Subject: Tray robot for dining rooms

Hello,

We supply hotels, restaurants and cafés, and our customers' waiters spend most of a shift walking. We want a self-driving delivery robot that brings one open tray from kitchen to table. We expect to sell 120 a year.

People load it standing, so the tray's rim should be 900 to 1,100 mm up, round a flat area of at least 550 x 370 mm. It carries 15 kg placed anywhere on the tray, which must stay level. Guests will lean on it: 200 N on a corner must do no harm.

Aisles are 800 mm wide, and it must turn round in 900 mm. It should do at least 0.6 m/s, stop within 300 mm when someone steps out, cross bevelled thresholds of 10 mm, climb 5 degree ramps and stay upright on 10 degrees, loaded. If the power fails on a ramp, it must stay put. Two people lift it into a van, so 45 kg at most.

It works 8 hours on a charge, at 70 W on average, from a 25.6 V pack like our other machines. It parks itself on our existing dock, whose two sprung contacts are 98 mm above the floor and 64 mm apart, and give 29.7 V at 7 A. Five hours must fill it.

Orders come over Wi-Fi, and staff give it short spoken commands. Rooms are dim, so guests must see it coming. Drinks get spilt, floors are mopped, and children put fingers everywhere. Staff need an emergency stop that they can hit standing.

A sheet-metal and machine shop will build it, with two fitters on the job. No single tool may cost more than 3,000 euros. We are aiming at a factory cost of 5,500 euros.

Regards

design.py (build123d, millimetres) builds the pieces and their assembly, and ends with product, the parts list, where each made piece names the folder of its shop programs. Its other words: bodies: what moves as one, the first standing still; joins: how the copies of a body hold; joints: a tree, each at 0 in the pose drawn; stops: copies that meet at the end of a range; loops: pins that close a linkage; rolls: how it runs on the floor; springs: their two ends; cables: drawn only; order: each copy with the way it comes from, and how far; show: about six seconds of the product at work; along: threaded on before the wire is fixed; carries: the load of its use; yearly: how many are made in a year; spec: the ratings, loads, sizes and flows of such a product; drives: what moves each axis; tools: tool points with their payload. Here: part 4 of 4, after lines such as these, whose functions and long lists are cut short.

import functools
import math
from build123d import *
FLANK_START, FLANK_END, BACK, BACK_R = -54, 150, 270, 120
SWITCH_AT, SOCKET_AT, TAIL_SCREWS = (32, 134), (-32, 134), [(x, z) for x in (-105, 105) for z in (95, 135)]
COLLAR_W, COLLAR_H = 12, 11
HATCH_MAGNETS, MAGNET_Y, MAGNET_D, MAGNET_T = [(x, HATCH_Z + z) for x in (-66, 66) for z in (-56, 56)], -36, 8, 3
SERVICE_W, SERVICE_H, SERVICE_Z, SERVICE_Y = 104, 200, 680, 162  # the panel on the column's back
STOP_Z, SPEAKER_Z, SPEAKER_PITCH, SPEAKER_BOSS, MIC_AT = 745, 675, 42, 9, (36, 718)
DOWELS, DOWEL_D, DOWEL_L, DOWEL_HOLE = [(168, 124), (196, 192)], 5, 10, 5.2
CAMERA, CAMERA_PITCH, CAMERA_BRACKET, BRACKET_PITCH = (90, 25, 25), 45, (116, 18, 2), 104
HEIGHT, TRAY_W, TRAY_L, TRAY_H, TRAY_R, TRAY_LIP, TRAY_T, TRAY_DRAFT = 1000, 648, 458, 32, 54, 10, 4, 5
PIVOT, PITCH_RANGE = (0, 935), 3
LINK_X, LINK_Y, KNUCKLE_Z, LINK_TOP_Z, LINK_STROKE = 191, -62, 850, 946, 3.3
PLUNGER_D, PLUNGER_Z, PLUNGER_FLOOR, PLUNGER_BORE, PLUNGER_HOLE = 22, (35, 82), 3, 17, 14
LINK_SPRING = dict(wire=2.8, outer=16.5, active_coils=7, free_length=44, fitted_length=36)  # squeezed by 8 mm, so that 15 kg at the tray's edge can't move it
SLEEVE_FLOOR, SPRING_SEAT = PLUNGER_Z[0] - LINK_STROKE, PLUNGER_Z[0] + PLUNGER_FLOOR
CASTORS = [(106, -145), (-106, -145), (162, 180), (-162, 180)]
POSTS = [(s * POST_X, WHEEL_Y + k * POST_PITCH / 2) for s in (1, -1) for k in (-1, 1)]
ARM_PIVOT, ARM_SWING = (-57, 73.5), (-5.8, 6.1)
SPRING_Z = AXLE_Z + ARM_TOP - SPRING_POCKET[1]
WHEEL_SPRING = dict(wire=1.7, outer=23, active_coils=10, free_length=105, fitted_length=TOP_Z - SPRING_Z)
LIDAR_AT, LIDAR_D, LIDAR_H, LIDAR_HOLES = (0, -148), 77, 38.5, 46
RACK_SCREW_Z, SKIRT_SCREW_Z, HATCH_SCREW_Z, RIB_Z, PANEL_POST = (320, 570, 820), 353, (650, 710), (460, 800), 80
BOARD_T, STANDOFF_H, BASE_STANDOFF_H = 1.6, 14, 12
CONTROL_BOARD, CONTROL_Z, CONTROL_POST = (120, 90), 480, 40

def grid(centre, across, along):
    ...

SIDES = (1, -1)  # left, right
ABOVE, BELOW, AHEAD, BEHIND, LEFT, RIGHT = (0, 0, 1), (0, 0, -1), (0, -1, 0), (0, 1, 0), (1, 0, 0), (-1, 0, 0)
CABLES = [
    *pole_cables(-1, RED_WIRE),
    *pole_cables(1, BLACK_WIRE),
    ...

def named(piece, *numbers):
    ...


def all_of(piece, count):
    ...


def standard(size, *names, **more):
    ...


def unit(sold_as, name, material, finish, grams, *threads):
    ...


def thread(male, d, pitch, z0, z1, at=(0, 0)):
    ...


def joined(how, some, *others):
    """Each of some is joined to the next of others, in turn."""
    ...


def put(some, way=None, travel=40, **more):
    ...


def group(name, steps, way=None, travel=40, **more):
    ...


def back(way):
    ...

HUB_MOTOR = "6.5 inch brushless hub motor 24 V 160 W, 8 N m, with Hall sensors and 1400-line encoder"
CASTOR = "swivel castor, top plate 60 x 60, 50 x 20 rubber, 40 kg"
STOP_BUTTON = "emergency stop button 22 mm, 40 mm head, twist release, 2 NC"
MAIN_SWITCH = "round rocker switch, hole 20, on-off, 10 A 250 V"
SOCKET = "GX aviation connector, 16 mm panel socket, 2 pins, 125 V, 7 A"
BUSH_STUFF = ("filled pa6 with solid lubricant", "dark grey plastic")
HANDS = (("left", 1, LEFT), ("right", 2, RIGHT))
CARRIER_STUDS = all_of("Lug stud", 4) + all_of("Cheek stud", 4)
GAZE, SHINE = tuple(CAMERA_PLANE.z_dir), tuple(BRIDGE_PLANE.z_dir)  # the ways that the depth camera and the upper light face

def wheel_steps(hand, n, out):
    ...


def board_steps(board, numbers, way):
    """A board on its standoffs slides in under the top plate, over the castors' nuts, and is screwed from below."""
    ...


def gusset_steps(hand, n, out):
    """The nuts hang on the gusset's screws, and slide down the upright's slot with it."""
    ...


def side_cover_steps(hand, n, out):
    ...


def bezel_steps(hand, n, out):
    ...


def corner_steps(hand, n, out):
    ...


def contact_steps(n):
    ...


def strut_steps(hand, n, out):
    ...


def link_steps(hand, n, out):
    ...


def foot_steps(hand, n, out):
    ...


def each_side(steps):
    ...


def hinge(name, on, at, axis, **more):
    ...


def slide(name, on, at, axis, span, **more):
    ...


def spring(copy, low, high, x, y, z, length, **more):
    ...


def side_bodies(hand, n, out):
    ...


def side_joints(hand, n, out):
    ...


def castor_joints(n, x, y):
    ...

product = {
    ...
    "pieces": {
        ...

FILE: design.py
        **standard("ISO4762 M3x6", "Base board screw", "Camera screw", "Control board screw"),
        **standard("ISO4762 M4x10", "Cover screw", "Skirt screw"),
        **standard("ISO4762 M4x12", "Front panel screw", "Rear shell screw"),
        **standard("ISO4762 M5x25", "Pivot screw", finish="blackened steel"),
        **standard("ISO4762 M6x14", "Sole nut screw"),
        **standard("ISO4762 M6x20", "Sole post screw"),
        **standard("ISO4762 M6x30", "Clamp screw"),
        **standard("ISO4762 M8x20", "Upright screw", finish="blackened steel"),
        **standard("TAPPING 2.9x9.5", "Lower light screw", "Loudspeaker screw", "Bracket screw", "Foot screw"),
        **standard("TAPPING 2.2x6.5", "Upper light screw"),
        **standard("TAPPING 2.2x9.5", "Brow camera screw", finish="blackened steel"),
        **standard(f"ISO2338 {DOWEL_D}x{DOWEL_L}", "Sole dowel"),
        **standard("ISO7040 M5", "Carrier nut", finish="blackened steel"),
        **standard("ISO4032 M4", "Contact nut", "Terminal nut"),
        **standard("ISO7089 M5", "Pivot washer", finish="blackened steel"),
        **standard("ISO7089 M6", "Knuckle washer", finish="blackened steel"),
        **standard("DIN6799 4", "Pin clip", finish="blackened steel"),
        **standard("DIN6799 8", "Arm clip"),
        **standard(f"ORING {PLUNGER_D}x1.5", "Friction ring"),
        **standard(f"MAGNET {MAGNET_D}x{MAGNET_T}", "Magnet"),
        **unit(HUB_MOTOR, "Hub stator", "electrical steel and copper", "copper", 1050),
        **unit(HUB_MOTOR, "Hub rotor", "aluminium", "aluminium", 420),
        **unit(HUB_MOTOR, "Hub magnets", "neodymium on steel", "nickel", 155),
        **unit(HUB_MOTOR, "Hub cover", "aluminium", "#3a3a3c paint", 170),
        **unit(HUB_MOTOR, "Tyre", "rubber", "black rubber", 420),
        **unit(HUB_MOTOR, "Hub bearing inner", "bearing steel", "steel", 14),
        **unit(HUB_MOTOR, "Hub bearing outer", "bearing steel", "steel", 25),
        **unit(CASTOR, "Castor plate", "zinc steel", "blackened steel", 86),
        **unit(CASTOR, "Castor fork", "zinc steel", "blackened steel", 93),
        **unit(CASTOR, "Castor wheel", "rubber", "black rubber", 33),
        **unit("flanged plain bush 10 x 12 x 9, flange 18, plastic", "Arm bush", *BUSH_STUFF, 0.65),
        **unit("flanged plain bush 8 x 10 x 5.5, flange 15, plastic", "Pivot bush", *BUSH_STUFF, 0.35),
        **unit("flanged plain bush 10 x 12 x 9, flange 18, plastic", "Knuckle bush", *BUSH_STUFF, 0.65),
        **unit("rubber bump stop 30 x 40, tapped M8", "Bump stop", "rubber", "black rubber", 48, thread(False, 8, 1.25, 0, -10)),
        **unit("rubber grommet for a 25 mm hole, 25 x 19, 4 mm panel", "Grommet", "rubber", "black rubber", 3),
        **unit("self-adhesive edge strip for a 3 mm panel, 145 long", "Edge strip", "rubber", "black rubber", 1.4),
        **unit("self-adhesive wire saddle, 18 x 50 inside", "Wire saddle", "pa6", "white plastic", 3.3),
        **unit("ring terminal DIN 46234 4-2.5", "Ring terminal", "copper", "tin", 0.8),
        **unit("corner bracket 58 x 58 x 28 for 30 mm profile, die-cast", "Gusset", "aluminium", "aluminium", 57),
        **unit("hexagon standoff M3 x 12, female-female, 5.5 across flats, brass", "Base standoff", "brass", "brass", 2.11,
               *(thread(False, 3, 0.5, end, BASE_STANDOFF_H / 2) for end in (0, BASE_STANDOFF_H))),
        **unit("hexagon standoff M3 x 40, male-female, 5.5 across flats, brass", "Control post", "brass", "brass", 9, thread(True, 3, 0.5, 0, -6),
               thread(False, 3, 0.5, CONTROL_POST, CONTROL_POST - 7.5)),
        **unit("hexagon standoff M6 x 40, male-female, 10 across flats, steel", "Slot post", "mild steel", "blackened steel", 26, thread(True, 6, 1, 0, -10),
               thread(False, 6, 1, 40, 25)),
        **unit("hexagon standoff M4 x 40, male-female, 7 across flats, brass", "Deck post", "brass", "brass", 14, thread(True, 4, 0.7, 0, -8),
               thread(False, 4, 0.7, 40, 30)),
        **unit("hexagon standoff M4 x 80, male-female, 7 across flats, brass", "Panel post", "brass", "brass", 28, thread(True, 4, 0.7, 0, -8),
               thread(False, 4, 0.7, PANEL_POST, PANEL_POST - 10)),
        **unit("T-slot nut for profile, slot 6, M5, drop-in, steel", "Slot nut", "mild steel", "zinc steel", 6.4, thread(False, 5, 0.8, 0.9, -5)),
        **unit("LiFePO4 battery pack 25.6 V 25 Ah with protection board, thermistor and CAN gauge", "Battery", "lithium cells in an ABS case", "#2a4f8f plastic", 6500),
        **unit("360 degree lidar scanner, 30 m, 5 V 2 W", "Lidar", "pc", "black plastic", 190,
               *(thread(False, 3, 0.5, 0, 6, at) for at in grid((0, 0), LIDAR_HOLES, LIDAR_HOLES))),
        **unit("navigation computer with heat sink, fan and Wi-Fi, 12 V 25 W", "Computer", "fr4 and aluminium", "dark grey paint", 190),
        **unit("stereo depth camera, USB, 5 V 2 W", "Depth camera", "aluminium", "dark grey paint", 75,
               *(thread(False, 3, 0.5, 0, 5, (s * CAMERA_PITCH / 2, 0)) for s in SIDES)),
        **unit("stereo depth camera module 102 x 10, field 59 x 46 degrees, USB, 5 V 1.5 W", "Brow camera", "aluminium", "black paint", 10),
        **unit("sealed ultrasonic range sensor 16 mm, 5 V, serial output of 3.3 V", "Sonar", "aluminium", "#8a8a8c paint", 8),
        **unit("infrared proximity sensor 6 mm, 5 V, output of 3.3 V", "Infrared sensor", "pc", "#d8d8d8 plastic", 1),
        **unit("voice loudspeaker, 52 mm square frame, 8 ohm 5 W", "Loudspeaker", "zinc steel", "black paint", 106),
        **unit("omnidirectional microphone 9.7 mm with screened lead, 3 V", "Microphone", "aluminium", "aluminium", 0.8),
        **unit("self-adhesive Wi-Fi antenna 60 x 22 with coaxial lead", "Antenna", "fr4", "black plastic", 4),
        **unit(STOP_BUTTON, "Stop button body", "pa6", "yellow plastic", 14, thread(True, 22, 1.5, -13, -0.5)),
        **unit(STOP_BUTTON, "Stop button head", "pa6", "red plastic", 14),
        **unit(STOP_BUTTON, "Stop button nut", "pa6", "grey plastic", 4, thread(False, 22, 1.5, -8, -2)),
        **unit(STOP_BUTTON, "Stop button contacts", "pa6", "grey plastic", 28),
        **unit(MAIN_SWITCH, "Main switch body", "pa6", "black plastic", 4.1),
        **unit(MAIN_SWITCH, "Main switch rocker", "pc", "black plastic", 1.6),
        **unit(SOCKET, "Charging socket", "zinc alloy, nickel plated", "nickel", 11.7, thread(True, 16, 1, 0, 11.5)),
        **unit(SOCKET, "Charging socket nut", "brass, nickel plated", "nickel", 1.4, thread(False, 16, 1, 2, 4)),
    },
    "bodies": {
        "frame": ["Chassis-1"],
        **side_bodies(*HANDS[0]),
        **side_bodies(*HANDS[1]),
        **{f"castor swivel {n}": [f"Castor fork-{n}"] for n in (1, 2, 3, 4)},
        **{f"castor wheel {n}": [f"Castor wheel-{n}"] for n in (1, 2, 3, 4)},
        "tray pitch": ["Tray-1", "Carrier-1", "Cheek left-1", "Cheek right-1", *all_of("Pivot bush", 2), *all_of("Link lug", 2), *CARRIER_STUDS,
                       *all_of("Carrier nut", 8), *named("Link pin", 3, 4), *named("Pin clip", 3, 4)],
        "stop button": ["Stop button head-1"],
        "main switch": ["Main switch rocker-1"],
    },
    "joins": [
        # Machine screws, hexagon posts and the links' threads go in with medium threadlocker, which is not listed as a join
        # Self-clinching nuts, standoffs and studs: the sheet flows into a groove, and the studs have a flush head that isn't drawn
        *joined("press", all_of("Castor nut", 10) + all_of("Cradle nut", 4) + all_of("Tail nut", 4), "Chassis-1"),
        *joined("press", all_of("Rack nut", 10) + all_of("Control nut", 4) + all_of("Rack standoff", 4), "Rack-1"),
        *joined("press", all_of("Sole nut", 4) + all_of("Gusset nut", 4) + all_of("Sole dowel", 4), "Deck plate-1"),
        *joined("press", CARRIER_STUDS, "Carrier-1"),
        *joined("press", all_of("Contact stud", 4), *all_of("Dock contact", 2)),
        *joined("press", all_of("Rebound ring", 2), *named("Guide post", 2, 4)),
        *joined("press", all_of("Arm bush", 4), *all_of("Swing arm", 2)),
        *joined("press", all_of("Knuckle bush", 4), *all_of("Knuckle", 2)),
        *joined("press", all_of("Pivot bush", 2), "Cheek left-1", "Cheek right-1"),
        # The knurled inserts are melted in
        *joined("press", all_of("Cover insert", 8), *(f"{piece} {hand}-1" for piece in ("Side cover", "Side cover", "Corner insert", "Sensor bezel")
                                                      for hand in ("left", "right"))),
        *joined("clamp", all_of("Swing arm", 2), *all_of("Hub stator", 2)),  # the cap stands 0.5 clear of the arm, so its screws squeeze the flats
        # TIG, in a jig: a fillet round the tube's foot, a corner seam round its cap, ground flush, and a 3 mm fillet on each side of the head plate
        *joined("weld", all_of("Sole plate", 2) + all_of("Core cap", 2), "Strut core left-1", "Strut core right-1"),
        *joined("weld", all_of("Head plate", 2), *all_of("Core cap", 2)),
        # Methacrylate adhesive, with a primer on the nylon
        *joined("glue", ["Fascia-1", "Corner insert left-1", "Corner insert right-1", "Sensor bezel left-1", "Sensor bezel right-1"], "Front shell-1"),
        *joined("glue", ["Corner insert left-1", "Corner insert right-1"], "Fascia-1"),
        *joined("glue", "Dock panel-1", "Rear cover-1"),
        *joined("glue", "Collar-1", "Deck cover-1"),
        *joined("glue", ["Lower shell rib-1", "Upper shell rib-1", "Service panel-1"], "Rear shell-1"),
        *joined("glue", "Skirt rib-1", "Column skirt-1"),
        *joined("glue", "Hatch frame-1", "Front panel-1"),
        *joined("glue", all_of("Magnet", 8), *["Hatch frame-1"] * 4, *["Hatch-1"] * 4),
        # Clear silicone, which a blade parts when a light or sensor is changed
        *joined("glue", ["Light guide-1", "Lower lens-1"], "Fascia-1"),
        *joined("glue", "Upper diffuser-1", "Bridge-1"),
        *joined("glue", all_of("Sonar", 2) + all_of("Infrared sensor", 2), "Sensor bezel left-1", "Sensor bezel right-1"),
        *joined("glue", "Microphone-1", "Service panel-1"),
        # Self-adhesive backs and thin acrylic tape
        *joined("glue", all_of("Battery pad", 2), "Battery cradle-1"),
        *joined("glue", all_of("Battery cushion", 2) + all_of("Wire saddle", 4), "Top plate-1"),
        *joined("glue", "Deck dam-1", "Deck cover-1"),
        *joined("glue", ["Finger guard left-1", "Finger guard right-1"], *all_of("Strut liner", 2)),
        *joined("glue", all_of("Edge strip", 2), "Rack-1"),
        *joined("glue", "Antenna-1", "Service panel-1"),
        *joined("glue", [*all_of("Strut liner", 2), "Strut skin left-1", "Strut skin right-1"], "Strut core left-1", "Strut core right-1"),
        *joined("glue", "Tray-1", "Carrier-1"),
        *joined("snap", "Main switch body-1", "Dock panel-1"),
        *joined("magnet", all_of("Magnet", 4), *named("Magnet", 5, 6, 7, 8)),
    ],
    "joints": [
        *each_side(side_joints),
        *(joint for n, (x, y) in enumerate(CASTORS, 1) for joint in castor_joints(n, x, y)),
        hinge("tray pitch", "frame", (0, *PIVOT), LEFT, range=[-PITCH_RANGE, PITCH_RANGE]),
        slide("stop button", "frame", (0, SERVICE_Y + 39, STOP_Z), AHEAD, (0, 5)),
        hinge("main switch", "frame", (SWITCH_AT[0], BACK, SWITCH_AT[1]), RIGHT, range=[0, 20]),
    ],
    "loops": [{"between": [f"{hand} plunger", "tray pitch"], "at": [out[0] * LINK_X, LINK_Y, LINK_TOP_Z], "axis": list(LEFT)} for hand, n, out in HANDS],
    "stops": [
        *({"joint": f"{hand} suspension", "at": ARM_SWING[1], "between": [f"Shaft clamp-{n}", f"Bump stop-{n}"]} for hand, n, out in HANDS),
        *({"joint": f"{hand} suspension", "at": ARM_SWING[0], "between": [f"Swing arm-{n}", f"Rebound ring-{n}"]} for hand, n, out in HANDS),
        {"joint": "tray pitch", "at": PITCH_RANGE, "between": ["Link plunger-1", "Link sleeve-1"]},
        {"joint": "tray pitch", "at": -PITCH_RANGE, "between": ["Carrier-1", "Head plate-1"]},
    ],
    "springs": [
        *(spring(f"Wheel spring-{n}", "left suspension" if x > 0 else "right suspension", "frame", x, y, SPRING_Z, WHEEL_SPRING["fitted_length"])
          for n, (x, y) in enumerate(POSTS, 1)),
        *(spring(f"Link spring-{n}", f"{hand} knuckle", f"{hand} plunger", out[0] * LINK_X, LINK_Y, KNUCKLE_Z + SPRING_SEAT, LINK_SPRING["fitted_length"], window=True)
          for hand, n, out in HANDS),
    ],
    # The speed is the motor's rating; the controller travels at 0.6 m/s (420 degrees a second), and brakes from there at 1.2 m/s2 in 0.5 s and 0.15 m.
    # On ramps, which are marked on its map, it starts up and brakes down at 0.4 m/s2, and goes down at 0.3 m/s. Going up, it brakes at 1.2 m/s2
    "drives": [{"joint": f"{hand} wheel", "by": [f"Hub stator-{n}", f"Hub rotor-{n}"], "rated": 8, "peak": 15, "speed": 1200, "brake": False}
               for hand, n, out in HANDS],
    "rolls": {"along": list(AHEAD), "wheels": [*([f"{hand} wheel", f"Tyre-{n}"] for hand, n, out in HANDS),
                                               *([f"castor wheel {n}", f"Castor wheel-{n}"] for n in (1, 2, 3, 4))]},
    "tools": [{"on": "Tray-1", "at": [0, 0, HEIGHT - TRAY_H + TRAY_T], "payload_kg": 15}],
    "carries": [{"on": ["Tray-1"], "newtons": 150}],
    # Rails: the pack gives 25.6 V through its protection board and a 40 A fuse on the power board (6 mm2 pair, XT60).
    #   Two motor rails, 25.6 V 18 A each: 20 A fuse, contactor, 2.5 mm2 pair to the drive board. Each drive board makes its own 12 V, 5 V and 3.3 V.
    #   Each is precharged through the stop button and 22 ohms, so that its contactor closes on 2 V; a suppressor holds it under 50 V.
    #   Logic: 5 A fuse and main switch, then 12 V 5 A for the computer (2.6 A with its USB loads), the control board and both lights (0.6 A).
    #   The control board makes 5 V 0.5 A and 3.3 V; the computer's USB gives 5 V to the lidar and both depth cameras.
    #   Charging, 29.7 V 7 A: dock contacts and socket, each behind a diode that keeps it dead, and a 10 A fuse.
    # Hub motors: three phases (1.5 mm2) and the Hall and encoder lead leave the hollow shaft for the drive board of their side, which also brakes them.
    # Ultrasonic and infrared sensors: serial and digital inputs of the same drive board.
    # The drive boards and the pack's gauge hang on the control board's CAN bus.
    # Serial link, 3.3 V: the control board's TX, RX and ground go to pins 10 (RX), 8 (TX) and 6 of the computer's header. Its network socket stays free.
    #   This lead's 40-way plug has no key; turned round, it meets only 3.3 V signal pins.
    # Brake: two monostable relays on each drive board short the motor's phases whenever the board is unpowered or not running. That stops the robot after
    #   a blown fuse or a flat pack, and holds it to a creep of 0.2 m/s on a 5 degree ramp; it can still be pushed away slowly. There is no friction brake.
    # Stop button: one contact tells the control board to brake at once; the other feeds both contactors' coils, which drop out 1.5 s later, at rest.
    #   The control board closes the coils' return only on a deliberate restart, once both rails have fallen and are precharged again.
    # Loudspeaker, microphone and both lights: amplifiers and dimmers on the control board. Antenna and fan: the computer's own.
    # On each board, sockets that take the same plug have the same pin-out.
    # Each other lead ends in a keyed plug, and all are tied to the saddles and the rack; plugs, ties and the covers' service loops aren't drawn
    "cables": CABLES,
    # Service: the pack, the castors and the screws of motors, base boards and lidar are reached from below. The motors come out behind the side covers,
    # the drive boards and then the lidar behind the nose, the power board behind the tail, the computer behind the hatch, the control board behind
    # the rear shell. The pack is plugged before it goes up, and the tail stays off until its loop is stowed.
    "order": [
        put("Chassis-1"),
        put(all_of("Castor nut", 10) + all_of("Cradle nut", 4), ABOVE, 10), put(all_of("Tail nut", 4), AHEAD, 10),
        *(put([f"Castor plate-{n}", f"Castor fork-{n}", f"Castor wheel-{n}"], BELOW) for n in (1, 2, 3, 4)),
        put(all_of("Castor screw", 10), BELOW, 15),
        put(all_of("Guide post", 4) + all_of("Pillar", 6) + all_of("Pivot block", 2), ABOVE),
        put(all_of("Chassis screw", 8) + all_of("Pillar screw", 6), BELOW, 20), put(all_of("Rebound ring", 2), ABOVE, 120),
        *each_side(wheel_steps),
        put(all_of("Wheel spring", 4), ABOVE, 70),
        *group("top plate", [
            put("Top plate-1"), put(all_of("Bump stop", 2), BELOW), put(all_of("Bump stop screw", 2), ABOVE, 20),
            put("Lidar-1", ABOVE), put(all_of("Lidar screw", 4), BELOW, 15), put(named("Grommet", 1, 2), ABOVE, 12),
            put(all_of("Battery cushion", 2) + all_of("Wire saddle", 4), BELOW),
        ], ABOVE, 80),
        put(all_of("Top plate screw", 2) + all_of("Slot post", 8), ABOVE, 20),
        *board_steps("Drive board-1", range(1, 5), AHEAD), *board_steps("Drive board-2", range(5, 9), AHEAD), *board_steps("Power board-1", range(9, 15), BEHIND),
        *group("deck plate", [
            put("Deck plate-1"), put(all_of("Sole nut", 4) + all_of("Gusset nut", 4), BELOW, 10), put(named("Grommet", 3, 4) + all_of("Sole dowel", 4), ABOVE, 12),
            put(all_of("Upright", 2), ABOVE), put(all_of("Upright screw", 2), BELOW, 25), put(all_of("Deck post", 4), ABOVE, 15),
            *each_side(gusset_steps), put(all_of("Gusset screw", 4), ABOVE, 15),
        ], ABOVE),
        put(all_of("Deck plate screw", 4), ABOVE, 20),
        put("Deck cover-1", ABOVE, 700), put(all_of("Deck screw", 4), ABOVE, 20), put(["Deck dam-1", "Collar-1"], ABOVE, 650),
        *group("rack", [
            put("Rack-1"), put(all_of("Rack nut", 6) + all_of("Rack standoff", 4), BEHIND, 20),
            put(named("Rack nut", 7, 8, 9, 10) + all_of("Control nut", 4) + all_of("Edge strip", 2), AHEAD, 10), put(all_of("Control post", 4), BEHIND, 10),
            put(all_of("Rack screw", 6), AHEAD, 15), put(all_of("Slot nut", 6), BEHIND, 15),
        ], ABOVE, 600),
        *group("skirt", [put("Column skirt-1"), put("Skirt rib-1", BEHIND, 200)], path=[[0, 0, COLLAR_H + 2], [0, -250, 0]]),
        put(all_of("Skirt screw", 2) + all_of("Panel post", 4), AHEAD, 15),
        *group("front panel", [
            put("Front panel-1"),
            *group("hatch frame", [put("Hatch frame-1"), put(all_of("Magnet", 4), AHEAD, 8)], BEHIND, 160),
        ], AHEAD, 220),
        put(all_of("Front panel screw", 4), AHEAD, 15),
        *strut_steps(*HANDS[0]),
        *group("bridge", [
            put("Bridge-1"),
            *group("camera", [put("Depth camera-1"), put("Camera bracket-1", back(GAZE)), put(all_of("Camera screw", 2), back(GAZE))], GAZE, 50),
            put(all_of("Bracket screw", 2), GAZE, 50),
            put("Upper light board-1", SHINE, 20), put(all_of("Upper light screw", 3), SHINE, 20), put("Upper diffuser-1", SHINE, 10),
            put("Brow camera-1", SHINE, 20), put(all_of("Brow camera screw", 2), SHINE, 20), put(all_of("Tie", 2), LEFT, 280),
        ], path=[[-12, 0, 0], [0, -150, 0]]),
        put(named("Tie screw", 1, 2), LEFT, 20),
        *strut_steps(*HANDS[1]),
        put(named("Tie screw", 3, 4), RIGHT, 20),
        *each_side(link_steps),
        *group("tray", [put("Carrier-1"), put(CARRIER_STUDS, ABOVE, 25), put("Tray-1", ABOVE)], ABOVE),
        *(put(named("Carrier nut", *range(n, 9, 2)), path=[[0, 0, -16], [60 * out[0], 0, 0]]) for hand, n, out in HANDS),
        put("Computer-1", AHEAD, 160), put(all_of("Computer screw", 4), AHEAD, 15),
        *group("hatch", [put("Hatch-1"), put(named("Magnet", 5, 6, 7, 8), BEHIND, 8)], AHEAD, 50),
        put("Control board-1", BEHIND), put(all_of("Control board screw", 4), BEHIND, 15),
        *group("rear shell", [
            put("Rear shell-1"), put(["Lower shell rib-1", "Upper shell rib-1"], AHEAD, 130),
            *group("service panel", [
                put("Service panel-1"), put(["Stop button body-1", "Stop button head-1"], BEHIND),
                put("Stop button nut-1", AHEAD), put("Stop button contacts-1", AHEAD),
                put(["Loudspeaker-1", "Microphone-1", "Antenna-1"], AHEAD), put(all_of("Loudspeaker screw", 4), AHEAD, 15),
            ], AHEAD, 160),
        ], BEHIND, 240),
        put(all_of("Rear shell screw", 4), BEHIND, 135),
        *each_side(foot_steps),
        *each_side(side_cover_steps),
        *group("nose", [
            put("Front shell-1"),
            *each_side(bezel_steps),
            *each_side(corner_steps),
            *group("fascia", [
                put("Fascia-1"), put("Light guide-1", BEHIND, 80), put("Lower lens-1", AHEAD, 60),
                put("Lower light board-1", BEHIND), put(all_of("Lower light screw", 4), BEHIND, 15),
            ], BEHIND, 230),
        ], AHEAD, 250),
        put(named("Cover screw", 5, 6, 7, 8), BELOW, 20),
        *group("pack", [put("Battery cradle-1"), put(all_of("Battery pad", 2), ABOVE), put("Battery-1", ABOVE)], BELOW, 120),
        put(all_of("Cradle screw", 4), BELOW, 15),
        *group("tail", [
            put("Rear cover-1"),
            *group("dock panel", [
                put("Dock panel-1"), *contact_steps(1), *contact_steps(2), put(all_of("Contact nut", 4), AHEAD, 12),
                put(all_of("Ring terminal", 2), AHEAD, 12), put(all_of("Terminal nut", 2), AHEAD, 12),
                put(["Main switch body-1", "Main switch rocker-1"], BEHIND), put("Charging socket-1", AHEAD), put("Charging socket nut-1", BEHIND, 15),
            ], AHEAD, 130),
        ], BEHIND, 150),
        put(all_of("Tail screw", 4), BEHIND, 15),
    ],
    "show": [
        {"light": True, "seconds": 0.5},
        {"move": {"roll": 600}, "seconds": 1.5},
        {"move": {"roll": 800, "left suspension": ARM_SWING[1], "right suspension": ARM_SWING[1], "tray pitch": PITCH_RANGE / 2}, "seconds": 0.6, "steady": True},
        {"move": {"roll": 1000, "left suspension": 0, "right suspension": 0, "tray pitch": 0}, "seconds": 0.6, "steady": True},
        {"move": {"roll": 1300}, "seconds": 1},
        {"move": {f"castor swivel {n}": 180 for n in (1, 2, 3, 4)}, "seconds": 0.8},
        {"move": {"roll": 700}, "seconds": 1.5},
    ],
    "spec": {"size": [TRAY_W, None, HEIGHT], "grams": 40000, "volts": 25.6, "watts": 70, "run_hours": 8,
             "loads": [{"on": "Tray-1", "newtons": 200, "way": list(BELOW), "at": [260, -170, HEIGHT - TRAY_H + TRAY_T]}]},  # a hand that leans on a corner
}
